**AC servo motor, 3 kW, with holding brake and encoder**

**Who needs it and why**
- A firm that rents out handling and packaging machines. Its motors move from site to site, are hosed down between hires and are often plugged and unplugged.
- It needs one motor that drops into its existing machines and can be repaired in its own workshop.

**Performance**
- 3 kW at 3,000 rpm: 9.8 N m rated, 29.4 N m peak; 5,000 rpm at most.
- Three-phase 400 V drive.
- Rated torque continuously in 40 °C air, without a fan, bolted to a bare aluminium plate of 400 x 400 x 20 mm.
- Brake holds 20 N m when power is off; released by 24 V DC, ±10 %.
- Position output of at least 100,000 counts a turn, on a 5 V supply.
- Shaft tip carries 980 N radially and 392 N axially, either way; bearing life 15,000 hours at 3,000 rpm.

**Must fit**
- Machine face: 110 mm pilot bore, four M8 screws on a 145 mm circle at 45°.
- Driven hub: 28 h6 shaft, 55 mm long, tip 63 mm ahead of the face; 8 x 7 x 50 key; M8 end thread.
- Existing cables with MIL-DTL-5015 plugs: 22-22 for power, 20-29 for the encoder, 10SL-3 for the brake.

**Limits**
- 265 mm behind the mounting face, 145 mm wide, 125 mm from shaft axis to the top of the receptacles.
- 16 kg.
- IP67 with plugs on, except at the shaft.

**Service**
- Encoder exchanged with hand tools within 30 minutes, without disturbing the main bearings.

**Business**
- 3,000 a year.
- Factory cost below €480.

---

**What the ratings ask for**

9.8 N m at 314 rad/s is 3.1 kW, so torque and speed agree with the power. The radial load at the tip bends the shaft and, together with the axial load, sets the front bearing. Heat must leave through the housing and flange, because there is no fan.

**Torque within 265 mm**

I choose a permanent-magnet rotor. At 56 mm diameter and 90 mm length, an air-gap shear of 22 kPa gives 2π × 0.028² × 0.09 × 22,000 = 9.8 N m. An induction rotor without forced cooling gives roughly half that shear. Its stack would be 180 mm long and the motor would reach 327 mm behind the face.

The stator has 12 slots, one coil per tooth, and the rotor eight poles. The field alternates at 200 Hz at rated speed, so the stator uses 257 sheets of 0.35 mm M270-35A. The rotor sees a nearly steady field, so 0.5 mm M400-50A does there and costs less. Sixteen magnets lie in two rows turned by 7.5°, half the 15° cogging period. A glass band 0.44 mm thick holds them and leaves a 0.6 mm air gap.

The core is 0.18 mm larger than its 115 mm bore. At about 103 °C the aluminium frame outgrows it by 115 × 11.5e-6 × 83 = 0.11 mm, leaving 0.07 mm of grip. A 4 mm pin backs up the fit against turning.

**Bolting on and staying narrow**

A round flange with useful metal outside the 145 mm bolt circle would be about 165 mm wide. A square one, 130 mm nominal, puts the holes in its corners and meets the 145 mm limit. The body leaves 7 mm beside each hole centre, enough for a 13 mm M8 head.

Four M6 × 180 screws tie flange, frame and brake housing together. They stand in a pinwheel, 57 and 32 mm from the centre planes. At the same radius on the diagonals their holes would run into the mounting holes.

Housings are aluminium. The frame, flange and brake housing come to about 2.7 kg; in iron they would add some 4.5 kg and take the motor past 16 kg.

**Shaft and bearings**

The bearing centres are 178 mm apart and the load acts 75.5 mm ahead of the front one. The front bearing therefore sees 980 × 253.5 / 178 = 1,396 N. Axially it sees 392 N plus 180 N from the wave washer. For a 6306 the equivalent load is 0.56 × 1,396 + 1.9 × 572 = 1,870 N. With a 29.6 kN rating that gives about 22,000 hours. A 6206, at 20.3 kN, stays below 10,000.

The 6306 is clamped and locates the shaft. The 6205 at the rear slides under the wave washer, so the housing can grow with heat.

The shaft is C45. At the front circlip groove, 28.6 mm across, bending is 980 × 66 / 2,297 = 28 MPa. Tripled for the notch it is 85 MPa, against the 280 MPa or so that C45 bears in reversed bending.

**Holding with no power**

Twelve springs of 54 N squeeze a lined disc between an armature and a fixed plate. Two faces at 40 mm mean radius and 0.45 friction hold 2 × 0.45 × 648 × 0.040 = 23 N m. A single face would need 1,110 N of spring to hold 20 N m, and a stronger magnet to lift it.

The coil has 1,120 turns. At 114 °C and 21.6 V it gives about 395 ampere-turns; the two gaps at 0.25 mm take about 290 to lift 650 N. The air gap is therefore kept to 0.2 mm within 0.05. Spacers of 9.8 mm set it, and the armature and lined disc are ground.

The brake sits ahead of the rear bearing. The housing's inner wall then carries the brake on one side and the encoder on the other, and keeps lining dust away from the code disc. The price is that the rear bearing must be pulled to reach the brake.

**Counting on a hot shaft end**

The encoder is a closed unit with its own shaft and two preloaded bearings, so sideways and endwise movement of the motor shaft doesn't reach the code disc. A disc fixed directly to the motor shaft would save parts, but an exchange would mean setting its gap in the workshop. A PPSU Oldham disc couples the shafts; its slots are 0.08 mm narrower than the tongues, against backlash. A 2,048-line track interpolated 64 times gives 131,072 counts. Its lines all look alike, so a coded track beside it tells which one is being read; without that, a stored zero would mean nothing after the power has been off.

Each encoder has its zero stored when it is made, measured from its tongue and screw holes. The rotor's magnets are glued in a jig set by the shaft's tongue, so any encoder suits any motor. The tie screws' holes let the brake housing sit up to 0.9° askew on the frame, the encoder's holes add 0.4° and the jig 0.5°. With four pole pairs these 1.8° are 7° of the field, and cos 7° = 0.99 leaves the torque within 1 %.

The encoder's three screws stand 120, 105 and 135° apart, so it fits only one way round. Evenly spaced, they would let it sit a third of a turn out, and the motor would push backwards. The coupling can still go on half a turn round, but that is two whole pole pairs and leaves the pole angle as it was.

**Water, plugs and leads**

O-rings seal both frame spigots, a lip seal closes the shaft, and flat gaskets lie under the cover, pedestal, brake box and receptacles. Metal rims beside the casting gaskets stop 1.0 mm rubber at 0.8 mm and earth each casting.

The power receptacle needs 13 mm below its flange for barrel and solder cups, plus room for looped leads. A pedestal 24.7 mm high provides this and brings the top to 113 mm above the axis. All three receptacles lift clear on their loops. Grommets protect the leads where they enter the frame and brake housing.

**Processes at 3,000 a year**

The frame has one section along its length, so it is extruded 6063, sawn and bored. Casting it would need another large die, and 1° of draft over 137 mm would leave 2.4 mm to machine away at one end. The cost aim decides for extrusion.

Flange, brake housing, cover, pedestal and brake box have pockets and bosses in several directions. They are die-cast in A380 with draft and 0.6 mm of stock on machined faces. Laminations are stamped: 771,000 stator sheets a year pay for a progressive die. Flat brake parts and the bearing keeper are laser-cut, which needs no press tools. Shaft, field cup and encoder housing are turned. Bobbins, coupling and dust ring are injection moulded. Bearings, seals, magnets, receptacles and screws are bought in.

**Building and repairing**

The wound stator drops into the frame at 150 °C, when the bore has opened by about 0.35 mm, and is pinned and potted. The rotor is built on the upright shaft; front bearing and flange follow, then the frame on guides. The brake slides onto its hub and the rear bearing is pressed on by its inner ring. Housing, tie screws, connectors, encoder and cover close the motor.

For an encoder exchange, four M4 cover screws, one plug and three M3 screws come out. The new encoder brings its zero with it, so the pole angle needn't be stored again. The machine must find its own zero position when it next starts.

Repair of brake and bearings in the firm's workshop isn't shown yet. Only 1 mm lies between the field cup and the rear bearing, too little for a common puller's claws, so a way to pull that bearing must be worked out before release.

**Check against the brief**

- **Rated and peak torque, 5,000 rpm, on a 400 V drive:** to be tested. Peak is estimated to be only just reached with a warm rotor at 28 A, and the drive must weaken the field at top speed.
- **Continuous duty at 40 °C:** missed, because the encoder's plug would run about 15 °C above its usual rating; the rest is to be tested. Estimates are 116 °C in the winding, against 155 °C for class F, and 103 °C on the frame, which is too hot to touch. A yellow hot-surface sign, 30 mm wide, is on top of the frame, as is usual on servo motors, and a machine that leaves the motor within reach needs a guard that lets air past; the firm has yet to be asked whether its machines have one.
- **Brake, 20 N m:** met by calculation at 23 N m; friction and release at low voltage are to be tested.
- **Counts:** to be tested; 131,072 on a 5 V supply by calculation, but the circuits that interpolate and read the coded track are not designed here and have to be designed first.
- **Shaft loads and life:** met for bearing fatigue by calculation, 22,000 hours against 15,000; grease life near 100 °C is to be tested.
- **Machine face, shaft and plugs:** met in size, with a 110 h7 pilot, four 9 mm holes on a 145 mm circle at 45°, a 28 h6 × 55 shaft end with its tip at 63 mm, an 8 × 7 × 50 key, an M8 thread, and 22-22, 20-29 and 10SL-3 receptacles. The pin assignment of the existing cables is still to be asked of the firm.
- **Size:** met, 237 mm behind the face (limit 265), 130.5 mm wide with draft (145), 113 mm above the axis (125).
- **Mass:** met, 14 kg (limit 16).
- **IP67:** to be tested, and with a water jet too, because the motor is hosed down and IP67 covers only dust and immersion.
- **Encoder exchange in 30 minutes:** to be tested, both for the time and for how closely the pole angle repeats. Hand tools are enough, because the preset zero holds the angle within 7° of the field by calculation; the main bearings stay untouched.
- **Repair in the firm's workshop:** not shown yet; a way to pull the rear bearing must be worked out first.
- **Cost:** not costed; the parts and labour must be added up against the €480 before release. The extruded frame, laser-cut flats and thicker rotor sheet serve it; the fluororubber seals, the preset encoder and a hotter-rated plug add to it.

Trade-offs remain. Nitrile is near its usual 100 °C limit, and the seals on the frame and the shaft seal's lip may exceed it. All the motor's seals are therefore fluororubber, which costs more, and the grommets are silicone. The encoder's small plug sits near 100 °C, above the 85 °C usual for its kind. One rated well above 100 °C must replace it and be tested there; it may need more room on the board. Still to be worked out are which one fits the 6 mm between board and cover, and where it goes among the circuits. The brake lining is worn out after 0.08 mm, or 0.03 mm if the gap starts at its widest, so the brake is for holding, not for routine stops. Spline play lets a held shaft rock by about 0.7°.

That plug is still missing from the model that follows, and holds up its release.

design.py (build123d, millimetres) builds the pieces and their assembly, and ends with product, the parts list, where each made piece names the folder of its shop programs. Its other words: bodies: what moves as one, the first standing still; joins: how the copies of a body hold; joints: a tree, each at 0 in the pose drawn; after: joints that move first; stops: copies that meet at the end of a range; springs: their two ends; cables: drawn only; order: each copy with the way it comes from, and how far; show: about six seconds of the product at work; stands: false if it is held, hung or bolted down; mounted: what a wall, door or bench holds; in_place: wound, tied or threaded where it sits; yearly: how many are made in a year; spec: the ratings, loads, sizes and flows of such a product; drives: what moves each axis; tolerances: datums, sizes and fits that matter, by piece. Part 1 of 3:

FILE: design.py
"""3 kW AC servo motor with holding brake and optical encoder, 130 mm flange.

A station (S_...) is a distance behind the mounting face. Round pieces have z pointing to the rear,
x toward the near side and y up. Castings have their own function, with draft and machining stock.
"""
import math
from functools import cache

from build123d import *


SQUARE = 130
HALF = SQUARE / 2  # also the height of the axis
DRAFT = 1.0
CORE_DRAFT = 1.5
STOCK = 0.6  # on the machined faces of castings
LEAD_IN = 0.5
EDGE_BREAK = 0.3  # on cut edges that a hand meets
GASKET_T, GASKET_GAP = 1.0, 0.8  # free and squeezed
Z_FOOT = -GASKET_GAP - STOCK  # as cast, of a rim or land beside a gasket
CLEAR = {2.5: 2.9, 3: 3.4, 4: 4.5, 6: 6.6}
PITCH = {2.5: 0.45, 3: 0.5, 4: 0.7, 6: 1.0, 8: 1.25}

FLANGE_T, FLANGE_CORNER_R = 14, 23
RELIEF_T, BOLT_BOSS_T, BOLT_BOSS_D = 5, 12, 18
PILOT_D, PILOT_H = 110, 6
MOUNT_PCD, MOUNT_D = 145, 9
FLANGE_ROOM_D, FLANGE_HUB_D, FLANGE_RIBS, FLANGE_RIB_T = 105, 80, 8, 3
FACE_POCKET_R, FACE_POCKET_W, FACE_POCKET_L, FACE_POCKET_SHORT = 60, 4.2, 10.5, 5.5  # cored in the mounting face
PILOT_RECESS = (76, 54, 4.5)  # outside, inside, depth
SEAL_D, SEAL_W, SEAL_LIP_D, S_SEAL_SEAT = 47, 7, 43, 1  # lip seal DIN 3760, 30 x 47 x 7
SPIGOT_L, SPIGOT_PLAY = 7, 0.05
ORING_CORD, ORING_GROOVE_W, ORING_GROOVE_H, ORING_AT, ORING_RAMP = 2, 2.65, 1.55, 2, 0.8

# Frame
FRAME_L = 137
S_FRAME, S_HOUSING = FLANGE_T, FLANGE_T + FRAME_L
FRAME_R, SHOULDER_R = 62, 65.5
TOP_HALF, SIDE_HALF = 39, 38  # half widths of the top and side blocks
FIN_PITCH, FIN_T, FRAME_FINS = 6, 1.8, 13
RIB_PITCH, RIB_GAP, RIB_DEPTH, BLOCK_RIBS = 1.6, 0.7, 0.6, 7
SHOULDER_RIBS, SHOULDER_RIB_STEP = 7, 2.0
TOP_GROOVES, TOP_GROOVE_W = (29, 34), 1.2
TIE_FAR, TIE_NEAR, TIE_L = 57, 32, 180
TIE_SCREWS = [(TIE_FAR, TIE_NEAR), (TIE_NEAR, -TIE_FAR), (-TIE_FAR, -TIE_NEAR), (-TIE_NEAR, TIE_FAR)]  # a pinwheel
FRONT_BORE, TIE_CHANNEL_D = 114, 7.5
S_LEAD_HOLE, LEAD_HOLE_D, S_EARTH, S_STATOR_PIN, STATOR_PIN_D, STATOR_PIN_L = 137, 15, 121.5, 105, 4, 8
S_NAMEPLATE, NAMEPLATE = 70, (42, 28, 0.3)
S_HOT_SIGN, HOT_SIGN = 31.5, (30, 26, 0.3)  # width, height, thickness

# Brake housing
HOUSING_L, HOUSING_PLATE_T, HOUSING_RIM_T = 42, 4, 3
S_SEAM = S_HOUSING + HOUSING_L
BARREL_R = 57.8  # at the seam
LUG_BOX, SIDE_BOX, PAD_HALF, LOWER_LUG = (82, 51), (116, 50), 26, (8.6, 16)  # outline at the seam
TIE_BLOCK_L, TIE_BLOCK_OUT, TIE_BLOCK_W, LOCK_WASHER = 29, 64, 13.6, (9.9, 6.1, 1.6)
HOUSING_FINS, HOUSING_FIN_TOP, HOUSING_FIN_OUT, HOUSING_FIN_R = 11, 24, 62, 65.5
UPRIGHT_FINS = [(31, 60), (36, 56)]  # across, height
UPRIGHT_GAPS, UPRIGHT_GAP, LUG_L = (28.4, 33.5, 38.3), 3, 11
BOTTOM_FINS, BOTTOM_FIN_PITCH, BOTTOM_FIN_OUT = 3, 6, 63
UPPER_COVER_SCREW, LOWER_COVER_SCREW = (35.5, 45.5), (16.5, -55)
HOUSING_ROOM_D, HOUSING_WALL_T, RECESS_D, BEARING_BOSS_D = 107, 4.5, 103, 60
TIE_CORE, PAD_CORE, PAD_CORE_FRONT, PAD_CORE_REAR = (10.5, 8), (3.4, 8.5, 12.5), (22.8, 58.5), (22.6, 56.5)
LEAD_POCKET, BRAKE_LEAD_HOLE_D = [(21, 39), (31.5, 27.5)], 8

# Encoder cover
S_COVER = S_SEAM + GASKET_GAP
COVER_L, COVER_FLANGE_T, COVER_WALL, CUP_R = 43, 5, 3, 42.8
TOWER_W, TOWER_TOP, FOOT_BOTTOM = 39, 64, 49
LONG_FINS, LONG_FIN_PITCH, LONG_FIN_OUT, COVER_FIN_T = 5, 9, 48.5, 3
SHORT_RIBS, SHORT_RIB_R, TOWER_ROOF = (31, 40, 49), 45, 8  # angles
COVER_LIP_D, COVER_LIP_T, COVER_LIP_H, COVER_LAND_D = 102.3, 2.5, 2.8, 106  # the land seats on the housing and sets the gasket's squeeze

# Receptacles MIL-DTL-5015 MS3102A: flange, hole square, thread, shell height, rear barrel, its length, pin
POWER = dict(flange=41.3, holes=31.75, thread=34.9, high=19, barrel=31.8, deep=8, pin=3.6)  # 22-22P, 1 3/8-18
SIGNAL = dict(flange=38.1, holes=29.36, thread=31.75, high=19, barrel=28.6, deep=8, pin=1.6)  # 20-29P, 1 1/4-18
BRAKE = dict(flange=25.4, holes=18.26, thread=15.9, high=14.3, barrel=15.9, deep=6, pin=1.6)  # 10SL-3P, 5/8-24
RECEPTACLE_T = 2.5
BARREL_PLAY, SOLDER_CUP_L = 0.8, 5
S_POWER, S_BRAKE_PLUG, S_SIGNAL = 126.5, 172, 217.8

# Power pedestal and brake box: z up, x toward the shaft end
PEDESTAL_BACK, PEDESTAL_FRONT, PEDESTAL_W, PEDESTAL_TOP = 24, 31.5, 55, 42.5
PEDESTAL_SKIRT, PEDESTAL_H, PEDESTAL_R = 10, 24.7, 4
BOX_L, BOX_W, BOX_H, BOX_SCREW_GRID = 37.5, 45, 13.7, (28, 35.4)
SHELL_WALL, POST_D = 3, 7
RIM_W = 1.2  # round each foot's gasket; it seats on bare metal, sets the squeeze and earths the casting
PEDESTAL_WINDOW, BOX_WINDOW = (46.5, 22), (18, 26)  # in their gaskets

# Shaft: end 28 h6 x 55 with key DIN 6885 A 8 x 7 x 50 and an M8 hole
SHAFT_OUT, END_D, END_L, END_THREAD_L = 63, 28, 55, 16
KEY, KEYWAY_H, S_KEY = (50, 8, 7), 4, -35.5  # on the far side
JOURNAL_D, COLLAR_D, CORE_SEAT_D, HUB_SEAT_D = 30, 38, 34, 30
BEARING_FIT, CORE_FIT, STATOR_FIT, KEY_FIT = 0.012, 0.05, 0.18, 0.02  # interference; the stator's outlasts the frame's growth in the heat
CIRCLIP_T, GROOVE_W, GROOVE_D, RELIEF_H = 1.5, 1.6, 28.6, 0.3  # DIN 471, 30 x 1.5
CORE_KEY_W, CORE_KEY_H = 4, 1.5

# Bearings: bore, outside, width
FRONT_BEARING, REAR_BEARING, ENCODER_BEARING = (30, 72, 19), (25, 52, 15), (10, 19, 5)
S_FRONT_BEARING, S_REAR_BEARING = 3, 183
S_KEEPER = S_FRONT_BEARING + FRONT_BEARING[2]
KEEPER_D, KEEPER_BORE, KEEPER_T, KEEPER_SCREW_R, KEEPER_BOSS_D = 94, 64, 2, 42, 8.6
S_HUB_FACE = S_KEEPER - 0.2  # the narrowest outer ring stands proud of the flange's hub, so that the keeper really clamps it
S_HUB_CAST = S_KEEPER + 0.5  # that face as cast
ENCODER_SHIM = (18.8, 16, 0.3)  # outside, bore, thickness; it parts the encoder's outer rings, so that the pair can be preloaded
WAVE_D, WAVE_BORE, WAVE_T, WAVE_ROOM, WAVES = 51, 42, 0.5, 2, 4
S_WAVE = S_REAR_BEARING + REAR_BEARING[2]

# Stator: 12 slots
SLOTS, STACK_L, STATOR_SHEET_T = 12, 90, 0.35
STATOR_SHEET_COUNT = round(STACK_L / STATOR_SHEET_T)
S_STACK = 38
STATOR_D, STATOR_BORE = 115, 57.2
TOOTH_W, SLOT_IN, SLOT_OUT, SLOT_OPENING, SLOT_R = 8.5, 30, 50, 3.2, 0.5
NOTCH_W, NOTCH_H, WELD_GROOVES, WELD_GROOVE_R = 4.1, 2.2, 6, 1.5
LINER_T, BARRIER_T, PAPER_OVER, CUFF_PLAY = 0.25, 0.5, 3, 0.1  # liners and barriers stand out past both ends of the stack
SKIRT_T, SKIRT_L, SADDLE_H, SADDLE_R = 0.8, 3, 2, 1.5
CHEEK_IN, CHEEK_OUT = (1.2, 12.2, 6), (1.7, 25.6, 11)  # thickness, width, height; the inner cheeks leave the slot opening free for the needle
COIL_GAP, POTTING_FRONT, POTTING_REAR = 0.4, 9.5, 6  # the coil links lie over the rear ring

# Rotor: 8 poles in two staggered rows
POLES, STAGGER, SHEET_T = 8, 7.5, 0.5
SHEETS = round(STACK_L / SHEET_T)
CORE_D, MAGNET_T, MAGNET_EDGE, MAGNET_ARC, MAGNET_GLUE = 47, 4, 1.4, 42, 0.03
ROTOR_D, BALANCE_D, BALANCE_T = 56, 54, 5

# Brake: twelve springs give 650 N and 23 N m; the coil lifts them across the widest gap when hot and on 21.6 V
BRAKE_D, BRAKE_GAP = 104, 0.2
BRAKE_PLATE_T, BRAKE_PLATE_BORE = 2.8, 58
DISC_D, DISC_T, LINING_T, LINING_BORE = 86, 2.8, 1, 74
ARMATURE_T, ARMATURE_BORE = 4.8, 42
S_CUP, CUP_L, CUP_BORE = 162, 20, 36
S_CUP_SEAT, S_ARMATURE = S_CUP + CUP_L, S_CUP - BRAKE_GAP - ARMATURE_T
S_DISC = S_ARMATURE - LINING_T - DISC_T
S_BRAKE_PLATE = S_DISC - LINING_T - BRAKE_PLATE_T
WINDOW_IN, WINDOW_OUT, WINDOW_L, COIL_COAT, CUP_LEAD_D = 58, 86, 15, 0.5, 5
LEAD_GROOVE_D, LEAD_GROOVE_H = 6, 2  # the leads lie in it while the housing goes over the cup
SPRINGS, SPRING_R, SPRING_D, SPRING_WIRE, SPRING_HOLE_D, SPRING_HOLE_L = 12, 47.5, 6, 1.1, 6.4, 14
SPRING_L, SPRING_FREE, SPRING_COILS = SPRING_HOLE_L + BRAKE_GAP, 17.2, 7
SPACER_R, SPACER_D, SPACER_BORE, SPACER_PLAY = 47.5, 7, 4.3, 0.25
SPACER_L = S_CUP - S_BRAKE_PLATE - BRAKE_PLATE_T
SPACER_ANGLES, BRAKE_SCREW_R, BRAKE_SCREW_ANGLES = (0, 120, 240), 47, (60, 180, 300)
MODULE, TEETH, SPLINE_PLAY = 2, 24, 0.15
S_HUB, HUB_L, HUB_KEY, HUB_KEYWAY_H = 142.5, 14, (13, 6, 6), 3.5

# Encoder
S_ENCODER = S_WAVE + WAVE_ROOM + 3
ENCODER_PILOT_D, ENCODER_PILOT_L = 30, 2.5
ENCODER_FLANGE_D, ENCODER_FLANGE_T, ENCODER_BODY_D, ENCODER_L = 72, 3, 56, 13
ENCODER_SCREW_R, ENCODER_SCREW_ANGLES, ENCODER_BOSS_D, ENCODER_THROAT_D = 31.5, (30, 150, 255), 8, 16  # uneven, so that it fits only one way round
S_RING = S_ENCODER + ENCODER_L
RING_D, RING_WALL, RING_L, RING_REGISTER = 54, 1.6, 10, 1
BOARD_SCREW_R, BOARD_SCREW_ANGLES, RING_BOSS_D, BOARD_T = 24, (0, 120, 240), 5.8, 1.6
S_BOARD = S_RING + RING_L
S_SHAFT_END, STUB_D, TONGUE_T, TONGUE_H = S_WAVE + 0.5, 12, 3, 2.5
COUPLING_D, COUPLING_L, COUPLING_END_PLAY, COUPLING_FIT = 12, 6.6, 0.4, 0.08  # its slots grip the tongues, against backlash
S_ENCODER_SHAFT = S_SHAFT_END + COUPLING_L + 2 * COUPLING_END_PLAY
CODE_D, CODE_T, S_CODE, CODE_SEAT_D, TRACK_R = 40, 1, 219, 19, 17
EMITTER_D, EMITTER_L, EMITTER_LEADS, HOLDER_D, HOLDER_L = 4.7, 5, 2.54, 8, 5
DETECTOR_BOX, DETECTOR_R, DETECTOR_SINK = (-7, 16, -24, -11), 24.6, 0.4  # x from, to; y from, to
LINK_AT = (11, -19.4)  # the flat lead between the two boards
SOCKET, SOCKET_AT, PLUG = (9.5, 4.1, 4.25), (1, 21.5), (7.5, 5.7, 2.7)  # JST GH, five ways


def polar(r, angle):
    return (r * math.cos(math.radians(angle)), r * math.sin(math.radians(angle)))


def ring_of(r, angles):
    return [polar(r, a) for a in angles]


def lettered(letters, r):
    """A ring of pins, lettered clockwise from the key on the x axis."""
    return {letter: polar(r, -(k + 0.5) * 360 / len(letters)) for k, letter in enumerate(letters)}


def both_sides(spot):
    return [spot, (-spot[0], spot[1])]


def grid(across, along):
    return [(i * across / 2, k * along / 2) for i, k in ((1, 1), (-1, 1), (-1, -1), (1, -1))]


def lean(length, angle=DRAFT):
    """What a drafted wall gains over that length."""
    return length * math.tan(math.radians(angle))


def half_section(points):
    """A sketch to revolve about z, from (radius, z) points."""
    with BuildSketch(Plane.XZ) as sketch:
        Polygon(*points, align=None)
    return sketch.sketch


def disc(d, z=0, at=(0, 0), bore=0):
    with BuildSketch(Plane.XY.offset(z)) as sketch:
        with Locations(*(at if isinstance(at, list) else [at])):
            Circle(d / 2)
            if bore:
                Circle(bore / 2, mode=Mode.SUBTRACT)
    return sketch.sketch


def pad(w, h, z=0, at=(0, 0), r=0, plane=Plane.XY):
    with BuildSketch(plane.offset(z)) as sketch:
        with Locations(*(at if isinstance(at, list) else [at])):
            RectangleRounded(w, h, r) if r else Rectangle(w, h)
    return sketch.sketch


def top_face(height, station=0):
    """The plane on top of a round piece: z up, x toward the shaft end."""
    return Plane(origin=(0, height, station), x_dir=(0, 0, -1), z_dir=(0, 1, 0))


def face_at(part, z):
    """The largest flat face at that height."""
    return part.faces().filter_by(Plane.XY).filter_by_position(Axis.Z, z - 0.01, z + 0.01).sort_by(SortBy.AREA)[-1]


def tap_depths(d, thread):
    """Depth of the full thread and of the drilled hole under it."""
    return thread, thread + 1.6 * PITCH[d]


def blind_holes(d, thread, plane, spots):
    """Tapped blind holes as solids, with the drill's point."""
    core, (_, drilled) = (d - PITCH[d]) / 2, tap_depths(d, thread)
    with BuildPart() as hole:
        revolve(half_section([(0, 0), (d / 2, 0), (d / 2, -thread), (core, -thread), (core, -drilled), (0, -drilled - 0.6 * core)]), Axis.Z)
    return [plane.location * Pos(*spot) * hole.part for spot in spots]


def spigot_outline(bore, face, way):
    """Spigot with its O-ring groove and lead-in, from the joint face to its end."""
    r = (bore - SPIGOT_PLAY) / 2
    root, z = bore / 2 - ORING_GROOVE_H, lambda a: face + way * a
    return [(r, z(0)), (r, z(ORING_AT)), (root, z(ORING_AT)), (root, z(ORING_AT + ORING_GROOVE_W)), (r, z(ORING_AT + ORING_GROOVE_W)), (r, z(SPIGOT_L - 1)), (r - LEAD_IN, z(SPIGOT_L))]


MOUNT_HOLES = ring_of(MOUNT_PCD / 2, (45, 135, 225, 315))
KEEPER_SCREWS = ring_of(KEEPER_SCREW_R, (45, 135, 225, 315))
COVER_SCREWS = both_sides(UPPER_COVER_SCREW) + both_sides(LOWER_COVER_SCREW)
BOX_SCREWS = grid(*BOX_SCREW_GRID)
BRAKE_SCREWS = ring_of(BRAKE_SCREW_R, BRAKE_SCREW_ANGLES)
SPACERS = ring_of(SPACER_R, SPACER_ANGLES)
SPRING_SEATS = ring_of(SPRING_R, [(k + 0.5) * 360 / SPRINGS for k in range(SPRINGS)])
ENCODER_SCREWS = ring_of(ENCODER_SCREW_R, ENCODER_SCREW_ANGLES)
BOARD_SCREWS = ring_of(BOARD_SCREW_R, BOARD_SCREW_ANGLES)
POWER_SCREWS, SIGNAL_SCREWS, BRAKE_PLUG_SCREWS = (grid(kind["holes"], kind["holes"]) for kind in (POWER, SIGNAL, BRAKE))
POWER_PINS = ring_of(7, (45, 135, 225, 315))
SIGNAL_PINS = {**lettered("ABCDEFGHJKLM", 9.8), **lettered("PRSTN", 5)}
BRAKE_PINS = lettered("ABC", 2.7)
# Depth of full thread in the blind holes
KEEPER_THREAD, PEDESTAL_THREAD, COVER_THREAD, ENCODER_THREAD, TOP_THREAD, CUP_THREAD, BOARD_THREAD = 11.5, 7, 7.5, 6.5, 5.5, 8.7, 5.5


# ---------------------------------------------------------------- housings

FLANGE_SEAL_BORE = [(SEAL_D / 2 + LEAD_IN, -PILOT_H), (SEAL_D / 2, -PILOT_H + 1), (SEAL_D / 2, S_SEAL_SEAT), (SEAL_LIP_D / 2, S_SEAL_SEAT)]
FLANGE_BEARING_BORE = [(FRONT_BEARING[1] / 2 + LEAD_IN, S_HUB_FACE), (FRONT_BEARING[1] / 2, S_HUB_FACE - 1), (FRONT_BEARING[1] / 2, S_FRONT_BEARING),
                       (KEEPER_BORE / 2, S_FRONT_BEARING), (KEEPER_BORE / 2, S_FRONT_BEARING - 0.7), (SEAL_LIP_D / 2, S_FRONT_BEARING - 0.7)]


def corner_relief():
    """What is cored out behind one corner of the flange, round its bolt boss."""
    with BuildSketch(Plane.XY.offset(RELIEF_T)) as floor:
        with Locations((TOP_HALF + 0.3, SIDE_HALF + 0.3)):
            Rectangle(40, 40, align=Align.MIN)
        Circle(SHOULDER_R + 0.3, mode=Mode.SUBTRACT)
        fillet(floor.vertices().filter_by(lambda v: math.hypot(v.X, v.Y) < SHOULDER_R + 1), 3)
    with BuildSketch(Plane.XY.offset(RELIEF_T - 1)) as boss:
        with Locations(MOUNT_HOLES[0]):
            SlotOverall(2 * BOLT_BOSS_D, BOLT_BOSS_D + 2, rotation=45)
    with BuildPart() as relief:
        extrude(floor.sketch, FLANGE_T, taper=-DRAFT)
        fillet(relief.edges().group_by(Axis.Z)[0], 1.5)
        extrude(boss.sketch, BOLT_BOSS_T - RELIEF_T + 1, taper=2 * DRAFT, mode=Mode.SUBTRACT)
    return relief.part


def face_pockets():
    """Pockets in the mounting face, from one tie screw to the next, that keep the wall even."""
    first = math.degrees(math.atan2(TIE_NEAR, TIE_FAR)) + FACE_POCKET_SHORT
    with BuildSketch(Plane.XY.offset(-STOCK)) as slots:
        for k in range(len(TIE_SCREWS)):
            with BuildLine(mode=Mode.PRIVATE) as middle:
                CenterArc((0, 0), FACE_POCKET_R, first + 90 * k, 90 - 2 * FACE_POCKET_SHORT)
            SlotArc(middle.wire(), FACE_POCKET_W)
    with BuildPart() as cores:
        extrude(slots.sketch, FACE_POCKET_L + STOCK, dir=(0, 0, 1), taper=2 * DRAFT)
        extrude(disc(2 * FACE_POCKET_W, -STOCK, [(y, x) for x, y in TIE_SCREWS]), FACE_POCKET_L, taper=2 * DRAFT)
    return cores.part


@cache
def flange_casting():
    floor, end = -0.5, FLANGE_T + SPIGOT_L + STOCK
    with BuildPart() as room:
        extrude(disc(FLANGE_ROOM_D - 2 * lean(end - floor, CORE_DRAFT), floor), end - floor, taper=-CORE_DRAFT)
        fillet(room.edges().group_by(Axis.Z)[0], 3)
    relief = corner_relief()
    with BuildPart() as casting:
        extrude(pad(SQUARE + 2 * lean(FLANGE_T), SQUARE + 2 * lean(FLANGE_T), -STOCK, r=FLANGE_CORNER_R), FLANGE_T + 2 * STOCK, taper=DRAFT)
        add([relief, mirror(relief, Plane.YZ, mode=Mode.PRIVATE), mirror(relief, Plane.XZ, mode=Mode.PRIVATE), Rot(0, 0, 180) * relief], mode=Mode.SUBTRACT)
        revolve(half_section([(0, 0), (0, -PILOT_H - STOCK), (PILOT_D / 2 + STOCK, -PILOT_H - STOCK), (PILOT_D / 2 + STOCK + lean(PILOT_H, 2), 0)]), Axis.Z)
        extrude(disc(FRONT_BORE + 2 * STOCK + 0.3, FLANGE_T), end - FLANGE_T, taper=DRAFT)
        add([room.part, face_pockets()], mode=Mode.SUBTRACT)
        extrude(disc(PILOT_RECESS[0], -PILOT_H - STOCK, bore=PILOT_RECESS[1]), PILOT_RECESS[2] + STOCK, taper=5 * DRAFT, mode=Mode.SUBTRACT)
        extrude(disc(4, FLANGE_T - 10, TIE_SCREWS), 11, taper=-CORE_DRAFT, mode=Mode.SUBTRACT)  # cored leads for the drills
        extrude(disc(MOUNT_D - 2, -STOCK, MOUNT_HOLES), FLANGE_T, taper=-CORE_DRAFT, mode=Mode.SUBTRACT)
        extrude(disc(FLANGE_HUB_D + 1, floor), S_HUB_CAST - floor, taper=CORE_DRAFT)
        extrude(disc(KEEPER_BOSS_D, floor, KEEPER_SCREWS), S_HUB_CAST - floor, taper=CORE_DRAFT)
        with BuildSketch(Plane.XY.offset(floor)):
            with PolarLocations((FLANGE_HUB_D + FLANGE_ROOM_D) / 4, FLANGE_RIBS):
                Rectangle((FLANGE_ROOM_D - FLANGE_HUB_D) / 2 + 4, FLANGE_RIB_T + 0.6)
        extrude(amount=FLANGE_T, taper=CORE_DRAFT)
        seal, bore, throat = SEAL_D / 2 - STOCK, FRONT_BEARING[1] / 2 - STOCK, SEAL_LIP_D / 2 - STOCK
        revolve(half_section([(0, -PILOT_H - STOCK), (seal, -PILOT_H - STOCK), (seal - 0.3, S_SEAL_SEAT - STOCK), (throat, S_SEAL_SEAT - STOCK), (throat - 0.2, S_FRONT_BEARING + STOCK),
                              (bore - 0.4, S_FRONT_BEARING + STOCK), (bore, S_HUB_CAST), (0, S_HUB_CAST)]), Axis.Z, mode=Mode.SUBTRACT)
    return casting.part


def make_front_flange():
    with BuildPart() as flange:
        add(flange_casting())
        revolve(half_section([(0, -10), (SQUARE, -10), (SQUARE, 0), (PILOT_D / 2, 0), (PILOT_D / 2, -PILOT_H + 1), (PILOT_D / 2 - 1, -PILOT_H),
                              *FLANGE_SEAL_BORE, *FLANGE_BEARING_BORE[::-1], (KEEPER_D / 2 + 2, S_HUB_FACE), (KEEPER_D / 2 + 2, FLANGE_T + SPIGOT_L),
                              *spigot_outline(FRONT_BORE, FLANGE_T, 1)[::-1], (SQUARE, FLANGE_T), (SQUARE, 30), (0, 30)]), Axis.Z, mode=Mode.SUBTRACT)
        extrude(disc(MOUNT_D, 0, MOUNT_HOLES), FLANGE_T, mode=Mode.SUBTRACT)
        extrude(disc(6, 0, TIE_SCREWS), FLANGE_T, mode=Mode.SUBTRACT)
        add(blind_holes(4, KEEPER_THREAD, Plane.XY.offset(S_HUB_FACE), KEEPER_SCREWS), mode=Mode.SUBTRACT)
        for z, bare in ((0, PILOT_D), (FLANGE_T, FRONT_BORE)):  # mounting face and joint face, all but the foot of pilot and spigot
            chamfer(face_at(flange.part, z).edges().filter_by(lambda e: math.hypot((e @ 0).X, (e @ 0).Y) > bare / 2 + EDGE_BREAK), EDGE_BREAK)
        chamfer(flange.edges().filter_by(GeomType.CIRCLE).filter_by_position(Axis.Z, BOLT_BOSS_T - 0.1, BOLT_BOSS_T + 0.1).filter_by(lambda e: e.is_closed), EDGE_BREAK)
        extrude(disc(PILOT_RECESS[0] + 2 * EDGE_BREAK, -PILOT_H, bore=PILOT_RECESS[1] - 2 * EDGE_BREAK), 2 * EDGE_BREAK, taper=45, mode=Mode.SUBTRACT)  # both rims of the pilot's recess
    return flange.part


@cache
def frame_profile():
    """The extruded section, with stock in its bore."""
    fins = [(k - FRAME_FINS // 2) * FIN_PITCH for k in range(FRAME_FINS)]
    upper = fins[-3]
    with BuildSketch() as side:
        with Locations(*[(HALF - 10, y) for y in fins[1:-1]]):
            SlotOverall(20, FIN_T)
        with Locations((HALF - 10, SIDE_HALF - 1.3), (HALF - 10, 1.3 - SIDE_HALF)):
            RectangleRounded(20, 2.6, 0.8)
        with Locations((HALF - 9.3, (upper + SIDE_HALF - 1) / 2)):
            Rectangle(16, SIDE_HALF - 1 - upper)  # round the tie screw
        with Locations(*[(HALF - 2, y + FIN_PITCH / 2) for y in fins[-3:-1]]):
            SlotOverall(4, 1.4)
    with BuildSketch() as quarter_grooves:
        with Locations(*[(TOP_HALF, HALF - 1.6 - k * RIB_PITCH) for k in range(BLOCK_RIBS)]):
            SlotOverall(2 * RIB_DEPTH, RIB_GAP)
        with PolarLocations(SHOULDER_R, SHOULDER_RIBS, 44.4 - SHOULDER_RIB_STEP * (SHOULDER_RIBS // 2), SHOULDER_RIB_STEP * SHOULDER_RIBS):
            SlotOverall(2 * RIB_DEPTH, RIB_GAP + 0.2)
        with Locations(*[(x, HALF) for x in TOP_GROOVES]):
            SlotOverall(2, TOP_GROOVE_W, rotation=90)
    with BuildSketch() as profile:
        Circle(SHOULDER_R)
        Rectangle(2 * SQUARE, 2 * SIDE_HALF - 2, mode=Mode.SUBTRACT)
        Rectangle(SQUARE, SQUARE, mode=Mode.INTERSECT)
        Circle(FRAME_R)
        with GridLocations(0, 2 * HALF - 24, 1, 2):
            RectangleRounded(2 * TOP_HALF, 24, 0.6)
        add([side.sketch, Rot(0, 0, 180) * side.sketch])
        grooves = quarter_grooves.sketch
        add([grooves, Rot(0, 0, 180) * grooves, Rot(180, 0, 0) * grooves, Rot(0, 180, 0) * grooves], mode=Mode.SUBTRACT)
        Circle(FRONT_BORE / 2 - STOCK, mode=Mode.SUBTRACT)
        with Locations(*TIE_SCREWS, (TIE_NEAR, TIE_FAR), (-TIE_NEAR, -TIE_FAR)):  # the two empty channels even out the wall
            Circle(TIE_CHANNEL_D / 2, mode=Mode.SUBTRACT)
    return profile.sketch


FRAME_BORE = [(STATOR_D / 2 + ORING_RAMP, FRAME_L), (STATOR_D / 2, FRAME_L - ORING_AT), (STATOR_D / 2, S_STACK - S_FRAME), (FRONT_BORE / 2, S_STACK - S_FRAME), (FRONT_BORE / 2, ORING_AT), (FRONT_BORE / 2 + ORING_RAMP, 0)]


def make_frame():
    with BuildPart() as frame:
        extrude(frame_profile(), FRAME_L, dir=(0, 0, 1))
        revolve(half_section([(0, FRAME_L), *FRAME_BORE, (0, 0)]), Axis.Z, mode=Mode.SUBTRACT)
        for station, d in ((S_LEAD_HOLE, LEAD_HOLE_D), (S_EARTH, 4), (S_STATOR_PIN, STATOR_PIN_D)):
            with Locations(top_face(HALF, station - S_FRAME)):
                Hole(d / 2, 12)
        add(blind_holes(3, PEDESTAL_THREAD, top_face(HALF, S_POWER - S_FRAME), POWER_SCREWS), mode=Mode.SUBTRACT)
    return frame.part


def seam_outline(top, grow=0):
    """The overlapping shapes that make the joint face of brake housing and cover: (width, height, centre, corner)."""
    lugs = [(x, y + (LOWER_LUG[1] - LOWER_LUG[0]) / 2) for x, y in COVER_SCREWS[2:]]
    shapes = [(*LUG_BOX, (0, LUG_BOX[1] / 2), 2), (*SIDE_BOX, (0, 0), 2), (2 * PAD_HALF, top, (0, top / 2), 1.5), (*LOWER_LUG, lugs, 4)]
    return [(w + 2 * grow, h + 2 * grow, spot, r + grow) for w, h, spot, r in shapes]


Z_CUP_SEAT, Z_BOSS_END = S_CUP_SEAT - S_HOUSING, S_ENCODER - S_HOUSING
Z_BEARING_FLOOR = S_WAVE + WAVE_ROOM - S_HOUSING
REGISTER_L, REGISTER_D, REAR_SEAT_D = 3, BRAKE_D + 0.1, REAR_BEARING[1] + 0.02
HOUSING_REGISTER = [(REGISTER_D / 2, Z_CUP_SEAT - REGISTER_L - 1), (REGISTER_D / 2, Z_CUP_SEAT)]
HOUSING_BEARING_BORE = [(REAR_SEAT_D / 2 + LEAD_IN, Z_CUP_SEAT), (REAR_SEAT_D / 2, Z_CUP_SEAT + 1), (REAR_SEAT_D / 2, Z_BEARING_FLOOR), (ENCODER_PILOT_D / 2, Z_BEARING_FLOOR)]


@cache
def side_fin_gaps():
    """The gaps between the near side fins of the brake housing, which a slide forms."""
    side, depth = Plane.YZ.offset(HOUSING_FIN_OUT + 1), 19
    length = HOUSING_L - HOUSING_PLATE_T - HOUSING_RIM_T
    with BuildPart() as gaps:
        for k in range(HOUSING_FINS - 1):
            y = HOUSING_FIN_TOP - (k + 0.5) * FIN_PITCH
            run = length if y > -SIDE_BOX[1] / 2 else length + HOUSING_RIM_T + 2  # the lowest two run out past the rim
            extrude(pad(FIN_PITCH - FIN_T + 0.2, run, 0, (y, HOUSING_PLATE_T + 0.3 + run / 2), 1, side), -depth, taper=CORE_DRAFT)
        extrude(disc(2 * (BARREL_R + lean(HOUSING_L))), HOUSING_L + 4, taper=DRAFT, mode=Mode.SUBTRACT)
    return gaps.part


@cache
def lead_pocket():
    """A cross under the brake box, down to the barrel; the top slide forms it."""
    with BuildPart() as pocket:
        for length, width in LEAD_POCKET:
            extrude(pad(length, width, 0, r=2.5, plane=top_face(HALF + 3, S_BRAKE_PLUG - S_HOUSING)), -16, taper=CORE_DRAFT)
        extrude(disc(2 * BARREL_R), HOUSING_L, mode=Mode.SUBTRACT)
    return pocket.part


def upright_gaps():
    """The gaps between the upright fins on the near side, down to the barrel; the top slide forms them."""
    length = HOUSING_L - HOUSING_PLATE_T - LUG_L
    with BuildPart() as gaps:
        for x in UPRIGHT_GAPS:
            extrude(pad(length, UPRIGHT_GAP, 0, (0, -x), 1, top_face(HALF - 3, HOUSING_PLATE_T + 0.3 + length / 2)), -22, taper=DRAFT)
        extrude(disc(2 * (BARREL_R + lean(HOUSING_L))), HOUSING_L, taper=DRAFT, mode=Mode.SUBTRACT)
    return gaps.part


def far_lug_gap():
    """Frees the far cover lug from the tie block beside it; the far slide forms it."""
    length, depth = HOUSING_L - HOUSING_PLATE_T - LUG_L, HOUSING_FIN_OUT - SIDE_HALF + 1
    with BuildPart() as gap:
        extrude(pad(16, length, 0, (SIDE_HALF + 8.5, HOUSING_PLATE_T + 0.3 + length / 2), 1, Plane.YZ.offset(-HOUSING_FIN_OUT - 1)), depth, taper=DRAFT)
        extrude(disc(2 * BARREL_R - 0.4), HOUSING_L, mode=Mode.SUBTRACT)
    return gap.part


def front_cores():
    """Pins that core the tie blocks and the corners of the pad from the front."""
    with BuildSketch(Plane.XY.offset(-STOCK)) as slots:
        with PolarLocations(0, len(TIE_SCREWS)):
            with Locations((TIE_FAR - (TIE_CORE[0] - TIE_CORE[1]) / 2, TIE_NEAR)):
                SlotOverall(*TIE_CORE)
    with BuildPart() as pins:
        extrude(slots.sketch, TIE_BLOCK_L - 3, taper=DRAFT)
        extrude(pad(*PAD_CORE[:2], -STOCK, both_sides(PAD_CORE_FRONT), 1.5), PAD_CORE[2], taper=1.2 * CORE_DRAFT)
    return pins.part


@cache
def housing_casting():
    grow, end, fin_end = lean(HOUSING_L), HOUSING_L + STOCK, HOUSING_L - HOUSING_RIM_T
    lowest = HOUSING_FIN_TOP - (HOUSING_FINS - 1) * FIN_PITCH
    with BuildPart() as fin_block:
        extrude(pad(20, HOUSING_FIN_TOP - lowest + FIN_T + 1, 0, (HOUSING_FIN_OUT - 9.6, (HOUSING_FIN_TOP + lowest) / 2)), fin_end - 1, taper=DRAFT / 2)
        extrude(disc(2 * HOUSING_FIN_R), fin_end, taper=DRAFT, mode=Mode.INTERSECT)
    with BuildPart() as tie_block:
        extrude(pad(20, TIE_BLOCK_W, 0, (TIE_BLOCK_OUT - 9.7, SIDE_HALF - TIE_BLOCK_W / 2 - 0.1), 1.5), TIE_BLOCK_L, taper=DRAFT)
    with BuildPart() as casting:
        extrude(disc(2 * SHOULDER_R, -STOCK), HOUSING_PLATE_T + STOCK, taper=DRAFT)
        extrude(pad(SQUARE, SQUARE, -STOCK), HOUSING_PLATE_T + STOCK, taper=DRAFT, mode=Mode.INTERSECT)
        extrude(pad(2 * TOP_HALF, SQUARE, -STOCK, r=1), HOUSING_PLATE_T + STOCK, taper=DRAFT)
        extrude(pad(SQUARE, 2 * SIDE_HALF, -STOCK, r=1), HOUSING_PLATE_T + STOCK, taper=DRAFT)
        extrude(disc(2 * (BARREL_R + grow)), end, taper=DRAFT)
        for w, h, spot, r in seam_outline(HALF + STOCK, grow):
            extrude(pad(w, h, -STOCK, spot, r), end + STOCK, taper=DRAFT)
        with PolarLocations(0, 2):
            add(fin_block.part)
        with PolarLocations(0, 2):
            add(side_fin_gaps(), mode=Mode.SUBTRACT)
        with PolarLocations(0, 4):
            add(tie_block.part)
        for x, height in UPRIGHT_FINS:
            extrude(pad(FIN_T + 0.9, 16, 0, [(x, height - 7.5), (-x, 7.5 - height)], 1), fin_end, taper=0.7 * DRAFT)
        extrude(pad(FIN_T + 0.9, 14, 0, [((k - BOTTOM_FINS // 2) * BOTTOM_FIN_PITCH, 7 - BOTTOM_FIN_OUT) for k in range(BOTTOM_FINS)], 1), fin_end, taper=0.7 * DRAFT)
        mouth, spigot, bore = -SPIGOT_L - STOCK, STATOR_D / 2 + STOCK, REAR_SEAT_D / 2 - STOCK
        revolve(half_section([(0, mouth), (spigot, mouth), (spigot + lean(SPIGOT_L, 2), 0), (0, 0)]), Axis.Z)
        extrude(disc(RECESS_D - 0.4, Z_CUP_SEAT + HOUSING_WALL_T + STOCK), 10, taper=-CORE_DRAFT, mode=Mode.SUBTRACT)
        extrude(disc(BEARING_BOSS_D + 1, Z_CUP_SEAT), Z_BOSS_END + STOCK - Z_CUP_SEAT, taper=CORE_DRAFT)
        extrude(disc(ENCODER_BOSS_D + 1, Z_CUP_SEAT, ENCODER_SCREWS), Z_BOSS_END + STOCK - Z_CUP_SEAT, taper=CORE_DRAFT)
        room, step, throat = HOUSING_ROOM_D / 2, Z_CUP_SEAT - REGISTER_L, ENCODER_PILOT_D / 2 - STOCK
        revolve(half_section([(0, mouth), (room, mouth), (room - lean(step - mouth, 1.3), step - 1.2), (REGISTER_D / 2 - STOCK, step + 0.6), (REGISTER_D / 2 - STOCK - 0.15, Z_CUP_SEAT - STOCK),
                              (bore, Z_CUP_SEAT - STOCK), (bore - 0.4, Z_BEARING_FLOOR - STOCK), (throat, Z_BEARING_FLOOR - STOCK), (throat - 0.2, Z_BOSS_END + STOCK), (0, Z_BOSS_END + STOCK)]), Axis.Z, mode=Mode.SUBTRACT)
        add([lead_pocket(), upright_gaps(), far_lug_gap(), front_cores()], mode=Mode.SUBTRACT)
        extrude(pad(PAD_CORE[0], PAD_CORE[1] + 2, end, both_sides(PAD_CORE_REAR), 1.5), 2.5 - PAD_CORE[2], taper=1.2 * CORE_DRAFT, mode=Mode.SUBTRACT)
        extrude(disc(3, end, COVER_SCREWS), -COVER_THREAD - 1.5, taper=1.2 * CORE_DRAFT, mode=Mode.SUBTRACT)  # cored leads for the drill
    return casting.part


def make_brake_housing():
    top = top_face(HALF, S_BRAKE_PLUG - S_HOUSING)
    with BuildPart() as housing:
        add(housing_casting())
        revolve(half_section([(SQUARE, -10), (SQUARE, 0), *spigot_outline(STATOR_D, 0, -1), (REGISTER_D / 2, -SPIGOT_L), *HOUSING_REGISTER, *HOUSING_BEARING_BORE,
                              (ENCODER_PILOT_D / 2, Z_BOSS_END), (44, Z_BOSS_END), (44, HOUSING_L), (SQUARE, HOUSING_L), (SQUARE, 60), (0, 60), (0, -10)]), Axis.Z, mode=Mode.SUBTRACT)
        extrude(pad(60, SQUARE, plane=top), 5, mode=Mode.SUBTRACT)
        extrude(disc(CLEAR[6], 0, TIE_SCREWS), TIE_BLOCK_L, mode=Mode.SUBTRACT)
        extrude(disc(CLEAR[4], Z_CUP_SEAT, BRAKE_SCREWS), HOUSING_WALL_T, mode=Mode.SUBTRACT)
        extrude(disc(8, Z_CUP_SEAT + HOUSING_WALL_T, BRAKE_SCREWS), 2, mode=Mode.SUBTRACT)
        add(blind_holes(4, COVER_THREAD, Plane.XY.offset(HOUSING_L), COVER_SCREWS), mode=Mode.SUBTRACT)
        add(blind_holes(3, ENCODER_THREAD, Plane.XY.offset(Z_BOSS_END), ENCODER_SCREWS), mode=Mode.SUBTRACT)
        add(blind_holes(3, PEDESTAL_THREAD, top, BOX_SCREWS), mode=Mode.SUBTRACT)
        with Locations(top):
            Hole(BRAKE_LEAD_HOLE_D / 2, 15)
    return housing.part


def tower_bore():
    """The way from the receptacle down into the cover; a slide forms it."""
    with BuildPart() as bore:
        with BuildSketch(top_face(TOWER_TOP + 2, S_SIGNAL - S_COVER)):
            Circle((SIGNAL["barrel"] + BARREL_PLAY) / 2 + 0.4)
        extrude(amount=-TOWER_ROOF - 4, taper=CORE_DRAFT)
    return bore.part


@cache
def cover_room():
    """The hollow of the cover, from beyond its lip."""
    start, length = -COVER_LIP_H - 1, COVER_L - COVER_WALL + COVER_LIP_H + 1
    low, high = COVER_WALL - FOOT_BOTTOM - 0.5, TOWER_TOP - TOWER_ROOF
    with BuildPart() as room:
        extrude(disc(2 * (CUP_R - COVER_WALL) + 0.3, start), length, taper=DRAFT)
        fillet(room.edges().group_by(Axis.Z)[-1], 1.5)
        extrude(pad(TOWER_W - 2 * COVER_WALL + 1, high - low, start, (0, (high + low) / 2), 2.5), length, taper=DRAFT)
    return room.part


@cache
def cover_casting():
    grow = lean(COVER_L)
    top = TOWER_TOP + STOCK + grow
    with BuildPart() as ribs:
        with BuildSketch():
            for angle in SHORT_RIBS:
                for side in (1, -1):
                    with PolarLocations(SHORT_RIB_R - 2.3, 2, side * angle):
                        RectangleRounded(5.2, COVER_FIN_T + 0.2, 1.3)
        extrude(amount=COVER_L, taper=DRAFT)
    with BuildPart() as cup:
        extrude(disc(2 * CUP_R), COVER_L, taper=DRAFT)
        fillet(cup.edges().group_by(Axis.Z)[-1], 2)
    with BuildPart() as tower:
        extrude(pad(TOWER_W + 2 * grow, top + FOOT_BOTTOM, 0, (0, (top - FOOT_BOTTOM) / 2), 2), COVER_L, taper=DRAFT)
    with BuildPart() as fins:
        with BuildSketch():
            with GridLocations(0, LONG_FIN_PITCH, 1, LONG_FINS):
                RectangleRounded(2 * LONG_FIN_OUT, COVER_FIN_T + 0.3, 1.4)
        extrude(amount=COVER_L, taper=0.7 * DRAFT)
        extrude(pad(2 * LONG_FIN_OUT + 0.2, 2 * COVER_L, r=4, plane=Plane.XZ), HALF, both=True, mode=Mode.INTERSECT)
    with BuildPart() as casting:
        extrude(disc(2 * BARREL_R, -STOCK), COVER_FLANGE_T + STOCK, taper=DRAFT)
        for w, h, spot, r in seam_outline(top + 0.3):
            extrude(pad(w, h, -STOCK, spot, r), COVER_FLANGE_T + STOCK, taper=DRAFT)
        add([cup.part, tower.part, fins.part, ribs.part])
        lip, inner, tip = COVER_LIP_D / 2 + STOCK, COVER_LIP_D / 2 - COVER_LIP_T, -COVER_LIP_H - STOCK
        revolve(half_section([(inner - 0.2, 0), (inner, tip), (lip, tip), (lip + 0.1, Z_FOOT), (COVER_LAND_D / 2 + STOCK, Z_FOOT), (COVER_LAND_D / 2 + STOCK + 0.1, 0)]), Axis.Z)
        add(cover_room(), mode=Mode.SUBTRACT)
        add(tower_bore(), mode=Mode.SUBTRACT)
    return casting.part


COVER_LIP = [(COVER_LIP_D / 2 - LEAD_IN, -COVER_LIP_H), (COVER_LIP_D / 2, -COVER_LIP_H + LEAD_IN), (COVER_LIP_D / 2, -GASKET_GAP), (COVER_LAND_D / 2, -GASKET_GAP), (COVER_LAND_D / 2, 0)]


def make_encoder_cover():
    top = top_face(TOWER_TOP, S_SIGNAL - S_COVER)
    with BuildPart() as cover:
        add(cover_casting())
        revolve(half_section([(0, -10), (0, -COVER_LIP_H), *COVER_LIP, (SQUARE, 0), (SQUARE, -10)]), Axis.Z, mode=Mode.SUBTRACT)
        extrude(pad(60, 60, plane=top), 5, mode=Mode.SUBTRACT)
        extrude(disc(CLEAR[4], 0, COVER_SCREWS), COVER_FLANGE_T, mode=Mode.SUBTRACT)
        add(blind_holes(3, TOP_THREAD, top, SIGNAL_SCREWS), mode=Mode.SUBTRACT)
    return cover.part


PEDESTAL_L, PEDESTAL_MID = PEDESTAL_BACK + PEDESTAL_FRONT, ((PEDESTAL_FRONT - PEDESTAL_BACK) / 2, 0)


PEDESTAL_FOOT, BOX_FOOT = (PEDESTAL_L, PEDESTAL_W, PEDESTAL_MID, PEDESTAL_R), (BOX_L, BOX_W, (0, 0), 2)


def inside_rim(foot, more=0.0, z=0.0):
    """The gasket's seat within a foot's rim, or that much more inside."""
    length, width, middle, corner = foot
    inset = RIM_W + more
    return pad(length - 2 * inset, width - 2 * inset, z, middle, max(corner - inset, 2.2))


def pedestal_body(wall, top):
    """A drafted skirt and a sloping roof, that much inside the skin."""
    slim, corner = 2 * wall + 2 * lean(PEDESTAL_SKIRT, 2), PEDESTAL_R - wall / 2
    with BuildPart() as body:
        loft([pad(PEDESTAL_L - 2 * wall, PEDESTAL_W - 2 * wall, Z_FOOT, PEDESTAL_MID, corner), pad(PEDESTAL_L - slim, PEDESTAL_W - slim, PEDESTAL_SKIRT - wall / 3, PEDESTAL_MID, corner),
              pad(PEDESTAL_TOP - 1.4 * wall, PEDESTAL_TOP - 1.4 * wall, top, r=corner)], ruled=True)
        fillet(body.edges().group_by(Axis.Z)[-1 if wall else 2], 1 if wall else PEDESTAL_R - 1)
    return body.part


def posts(w, h, spots, top):
    """Screw posts that hang from a roof."""
    with BuildPart() as part:
        extrude(pad(w, h, -STOCK, spots, POST_D / 2 - 1), top + STOCK, taper=-CORE_DRAFT)
    return part.part


@cache
def pedestal_casting():
    reach = 20 - (POST_D - 0.5) / 2  # a post 40 long runs from its screw out into the wall
    with BuildPart() as room:
        add(pedestal_body(SHELL_WALL, PEDESTAL_H - SHELL_WALL))
        add(posts(POST_D - 0.5, 40, [(x, y + math.copysign(reach, y)) for x, y in POWER_SCREWS if x > 0], PEDESTAL_H), mode=Mode.SUBTRACT)
        add(posts(40, POST_D - 0.5, [(x - reach, y) for x, y in POWER_SCREWS if x < 0], PEDESTAL_H), mode=Mode.SUBTRACT)
    with BuildPart() as casting:
        add(pedestal_body(0, PEDESTAL_H + STOCK))
        add(room.part, mode=Mode.SUBTRACT)
        extrude(inside_rim(PEDESTAL_FOOT, STOCK, Z_FOOT), GASKET_GAP, taper=5 * DRAFT, mode=Mode.SUBTRACT)
        extrude(disc(POWER["barrel"] + BARREL_PLAY + 0.4, PEDESTAL_H - SHELL_WALL), SHELL_WALL + STOCK, taper=2 * CORE_DRAFT, mode=Mode.SUBTRACT)
    return casting.part


def make_power_pedestal():
    with BuildPart() as pedestal:
        add(pedestal_casting())
        extrude(pad(80, 80, -GASKET_GAP), PEDESTAL_H + GASKET_GAP, mode=Mode.INTERSECT)
        extrude(inside_rim(PEDESTAL_FOOT), -GASKET_GAP, mode=Mode.SUBTRACT)
        extrude(disc(CLEAR[3], 0, POWER_SCREWS), PEDESTAL_H, mode=Mode.SUBTRACT)
    return pedestal.part


@cache
def box_casting():
    reach = 10 - (POST_D - 0.5) / 2
    with BuildPart() as room:
        extrude(pad(BOX_L - 2 * SHELL_WALL, BOX_W - 2 * SHELL_WALL, -STOCK, r=2), BOX_H - SHELL_WALL + STOCK, taper=CORE_DRAFT)
        fillet(room.edges().group_by(Axis.Z)[-1], 0.8)
        add(posts(20, 20, [(x + math.copysign(reach, x), y + math.copysign(reach, y)) for x, y in BOX_SCREWS], BOX_H), mode=Mode.SUBTRACT)
        extrude(disc(POST_D - 1, 5, BRAKE_PLUG_SCREWS), BOX_H, taper=-CORE_DRAFT, mode=Mode.SUBTRACT)
    with BuildPart() as casting:
        extrude(pad(BOX_L, BOX_W, Z_FOOT, r=BOX_FOOT[3]), BOX_H + STOCK - Z_FOOT, taper=DRAFT)
        add(room.part, mode=Mode.SUBTRACT)
        extrude(inside_rim(BOX_FOOT, STOCK, Z_FOOT), GASKET_GAP, taper=5 * DRAFT, mode=Mode.SUBTRACT)
        extrude(disc(BRAKE["barrel"] + BARREL_PLAY + 0.4, BOX_H - SHELL_WALL), SHELL_WALL + STOCK, taper=2 * CORE_DRAFT, mode=Mode.SUBTRACT)
    return casting.part


def make_brake_box():
    with BuildPart() as box:
        add(box_casting())
        extrude(pad(80, 80, -GASKET_GAP), BOX_H + GASKET_GAP, mode=Mode.INTERSECT)
        extrude(inside_rim(BOX_FOOT), -GASKET_GAP, mode=Mode.SUBTRACT)
        extrude(disc(CLEAR[3], 0, BOX_SCREWS), BOX_H, mode=Mode.SUBTRACT)
        add(blind_holes(3, TOP_THREAD, Plane.XY.offset(BOX_H), BRAKE_PLUG_SCREWS), mode=Mode.SUBTRACT)
    return box.part


def make_cover_gasket():
    with BuildPart() as gasket:
        extrude(disc(2 * BARREL_R), GASKET_T)
        for w, h, spot, r in seam_outline(TOWER_TOP):
            extrude(pad(w, h, 0, spot, r), GASKET_T)
        extrude(disc(COVER_LAND_D + 0.4), GASKET_T, mode=Mode.SUBTRACT)
        extrude(disc(CLEAR[4], 0, COVER_SCREWS), GASKET_T, mode=Mode.SUBTRACT)
    return gasket.part


def make_pedestal_gasket():
    with BuildPart() as gasket:
        extrude(inside_rim(PEDESTAL_FOOT, 0.2), GASKET_T)
        extrude(pad(*PEDESTAL_WINDOW, 0, PEDESTAL_MID, 4), GASKET_T, mode=Mode.SUBTRACT)
        extrude(disc(CLEAR[3], 0, POWER_SCREWS), GASKET_T, mode=Mode.SUBTRACT)
    return gasket.part


def make_box_gasket():
    with BuildPart() as gasket:
        extrude(inside_rim(BOX_FOOT, 0.2), GASKET_T)
        extrude(pad(*BOX_WINDOW, r=4), GASKET_T, mode=Mode.SUBTRACT)
        extrude(disc(CLEAR[3], 0, BOX_SCREWS), GASKET_T, mode=Mode.SUBTRACT)
    return gasket.part


def make_nameplate():
    with BuildPart() as plate:
        extrude(pad(*NAMEPLATE[:2], r=1.5), NAMEPLATE[2])
    return plate.part

# ---------------------------------------------------------------- bought parts

def make_hot_sign():
    """ISO 7010 W017, hot surface; its black print is not drawn."""
    w, h, t = HOT_SIGN
    with BuildPart() as sign:
        with BuildSketch() as outline:
            Polygon((-w / 2, -h / 2), (w / 2, -h / 2), (0, h / 2), align=None)
            fillet(outline.vertices(), 2)
        extrude(amount=t, dir=(0, 0, 1))
    return sign.part


def make_receptacle(kind, pins):
    """Box-mounting receptacle; z = 0 is the underside of its flange."""
    # Its coupling thread is drawn plain, and its insert as part of the shell
    r, top, floor = kind["thread"] / 2, RECEPTACLE_T + kind["high"], RECEPTACLE_T + 3
    mouth = r - 2.4
    with BuildPart() as receptacle:
        extrude(pad(kind["flange"], kind["flange"], r=3.5), RECEPTACLE_T)
        revolve(half_section([(0, -kind["deep"]), (kind["barrel"] / 2, -kind["deep"]), (kind["barrel"] / 2, 0.5), (r - 0.8, 0.5), (r - 0.8, floor + 0.5), (r, floor + 1.3), (r, top - 3.3),
                              (r - 0.9, top - 2.4), (r - 0.9, top - 0.5), (r - 1.4, top), (mouth, top), (mouth, floor), (0, floor)]), Axis.Z)
        extrude(pad(2, 1.6, floor, (mouth - 0.3, 0)), top - floor - 1)  # polarising key
        extrude(disc(kind["pin"], floor, pins), top - floor - 4)
        extrude(disc(kind["pin"] + 0.6, -kind["deep"], pins), -SOLDER_CUP_L)
        extrude(disc(3.2, 0, grid(kind["holes"], kind["holes"])), RECEPTACLE_T, mode=Mode.SUBTRACT)
    return receptacle.part


def make_receptacle_gasket(kind):
    with BuildPart() as gasket:
        extrude(pad(kind["flange"], kind["flange"], r=3.5), GASKET_T)
        extrude(disc(kind["barrel"] + 0.2), GASKET_T, mode=Mode.SUBTRACT)
        extrude(disc(3.2, 0, grid(kind["holes"], kind["holes"])), GASKET_T, mode=Mode.SUBTRACT)
    return gasket.part


def shank(d, length):
    return [(0, -length), (0.4 * d, -length), (d / 2, -length + 0.1 * d), (d / 2, 0)]


def make_cap_screw(d, length):
    """ISO 4762."""
    head, key = {3: (5.5, 2.5), 4: (7, 3), 6: (10, 5)}[d]
    with BuildPart() as screw:
        revolve(half_section([*shank(d, length), (head / 2, 0), (head / 2, 0.9 * d), (head / 2 - 0.1 * d, d), (0, d)]), Axis.Z)
        with BuildSketch(Plane.XY.offset(d)):
            RegularPolygon(key / 2, 6, major_radius=False)
        extrude(amount=-0.55 * d, mode=Mode.SUBTRACT)
    return screw.part


def make_button_screw(d, length):
    """ISO 7380."""
    head, high = 1.9 * d, 0.55 * d
    with BuildPart() as screw:
        revolve(half_section([*shank(d, length), (head / 2, 0), (head / 2, 0.15 * high), (0.85 * head / 2, 0.5 * high), (0.4 * d, high), (0, high)]), Axis.Z)
        with BuildSketch(Plane.XY.offset(high)):
            RegularPolygon(1.25, 6, major_radius=False)
        extrude(amount=-1.3, mode=Mode.SUBTRACT)
    return screw.part


def make_pan_screw(d, length):
    """ISO 7045, cross recess."""
    head, high = {2.5: (5, 2.1), 3: (5.6, 2.4), 4: (8, 3.1)}[d]
    with BuildPart() as screw:
        revolve(half_section([*shank(d, length), (head / 2, 0), (head / 2, high), (0, high)]), Axis.Z)
        fillet(screw.edges().group_by(Axis.Z)[-1], 0.55 * high)
        for w, h in ((0.9 * d, 0.22 * d), (0.22 * d, 0.9 * d)):
            extrude(pad(w, h, high), -0.55 * high, mode=Mode.SUBTRACT)
    return screw.part


def make_ring(d, bore, length):
    """A washer, a lining, a band or a spring's room."""
    with BuildPart() as ring:
        extrude(disc(d, bore=bore), length)
    return ring.part


def ring_step(size):
    return (size[0] + 0.32 * (size[1] - size[0])) / 2


def ball_row(size, play=0.0):
    """The room that a bearing's balls sweep."""
    with BuildPart() as row:
        with Locations((0, 0, size[2] / 2)):
            Torus((size[0] + size[1]) / 4, 0.14 * (size[1] - size[0]) + play)
    return row.part


def make_inner_ring(size):
    r, w, corner = size[0] / 2, size[2], 0.3 if size[0] < 15 else 0.6
    with BuildPart() as ring:
        revolve(half_section([(r + corner, 0), (ring_step(size), 0), (ring_step(size), w), (r + corner, w), (r, w - corner), (r, corner)]), Axis.Z)
        add(ball_row(size, 0.015), mode=Mode.SUBTRACT)
    return ring.part


def make_outer_ring(size):
    """With its balls and seals."""
    r, w, corner, inner = size[1] / 2, size[2], 0.3 if size[0] < 15 else 0.6, ring_step(size) + 0.2
    with BuildPart() as ring:
        revolve(half_section([(inner, 0), (r - corner, 0), (r, corner), (r, w - corner), (r - corner, w), (inner, w)]), Axis.Z)
        add(ball_row(size))
    return ring.part


def make_grommet(hole, length):
    """A flanged sleeve, squeezed into its hole; z = 0 is the underside of its flange."""
    r = hole / 2
    with BuildPart() as grommet:
        revolve(half_section([(r - 1, -length), (r - 0.3, -length), (r + 0.1, 1 - length), (r + 0.1, 0), (r + 1, 0), (r + 1, 1), (r - 1, 1)]), Axis.Z)
    return grommet.part


def make_shaft_seal():
    """z = 0 is its closed back; the open side faces the oil and water outside."""
    r, lip = SEAL_D / 2 + 0.1, JOURNAL_D / 2
    with BuildPart() as seal:
        revolve(half_section([(lip + 0.3, 0), (r - 0.5, 0), (r, 0.8), (r, SEAL_W), (r - 2.2, SEAL_W), (r - 2.2, 1.8), (lip + 2.4, 1.8), (lip + 2.4, SEAL_W - 1), (lip + 0.7, SEAL_W - 1),
                              (lip - 0.15, SEAL_W - 2), (lip + 0.9, 2)]), Axis.Z)
    return seal.part


def make_o_ring(bore):
    """As it sits, stretched on its groove."""
    with BuildPart() as ring:
        Torus((bore + ORING_CORD) / 2, ORING_CORD / 2)
    return ring.part


def make_circlip():
    """DIN 471, 30 x 1.5."""
    r = GROOVE_D / 2
    with BuildPart() as clip:
        extrude(disc(GROOVE_D + 5.4, at=(0, -0.8)), CIRCLIP_T)
        extrude(disc(5, at=[(3.3, r + 2), (-3.3, r + 2)]), CIRCLIP_T)
        extrude(disc(GROOVE_D), CIRCLIP_T, mode=Mode.SUBTRACT)
        extrude(pad(2, 10, at=(0, r)), CIRCLIP_T, mode=Mode.SUBTRACT)
        extrude(disc(2, at=[(3.3, r + 2), (-3.3, r + 2)]), CIRCLIP_T, mode=Mode.SUBTRACT)
    return clip.part


def make_wave_washer():
    """As fitted: its crests are drawn 0.1 into bearing and housing."""
    swing, steps = (WAVE_ROOM - WAVE_T) / 2 + 0.1, 12 * WAVES
    wave = lambda r, half: Edge.make_spline([Vector(*polar(r, 360 * k / steps), swing * (1 + math.cos(2 * math.pi * WAVES * k / steps)) - 0.1) for k in range(half * steps // 2, (half + 1) * steps // 2 + 1)])
    with BuildPart() as washer:
        for half in (0, 1):
            add(Solid.extrude(Face.make_surface_from_curves(wave(WAVE_BORE / 2, half), wave(WAVE_D / 2, half)), (0, 0, WAVE_T)))
    return washer.part


def make_key(size):
    """DIN 6885 A; z runs along it, and it stands on x = 0 toward -x."""
    with BuildPart() as key:
        with BuildSketch(Plane.YZ):
            SlotOverall(size[0], size[1], rotation=90)
        extrude(amount=-size[2])
    return key.part


def make_spring_pin():
    """ISO 8752, 4.4 across when free; drawn sprung into its hole."""
    with BuildPart() as pin:
        extrude(disc(STATOR_PIN_D + 0.04), STATOR_PIN_L)
        chamfer(pin.edges().filter_by(GeomType.CIRCLE), 0.3)
        extrude(disc(STATOR_PIN_D - 1.6), STATOR_PIN_L, mode=Mode.SUBTRACT)
        extrude(pad(STATOR_PIN_D, 0.5, at=(STATOR_PIN_D / 2, 0)), STATOR_PIN_L, mode=Mode.SUBTRACT)
    return pin.part
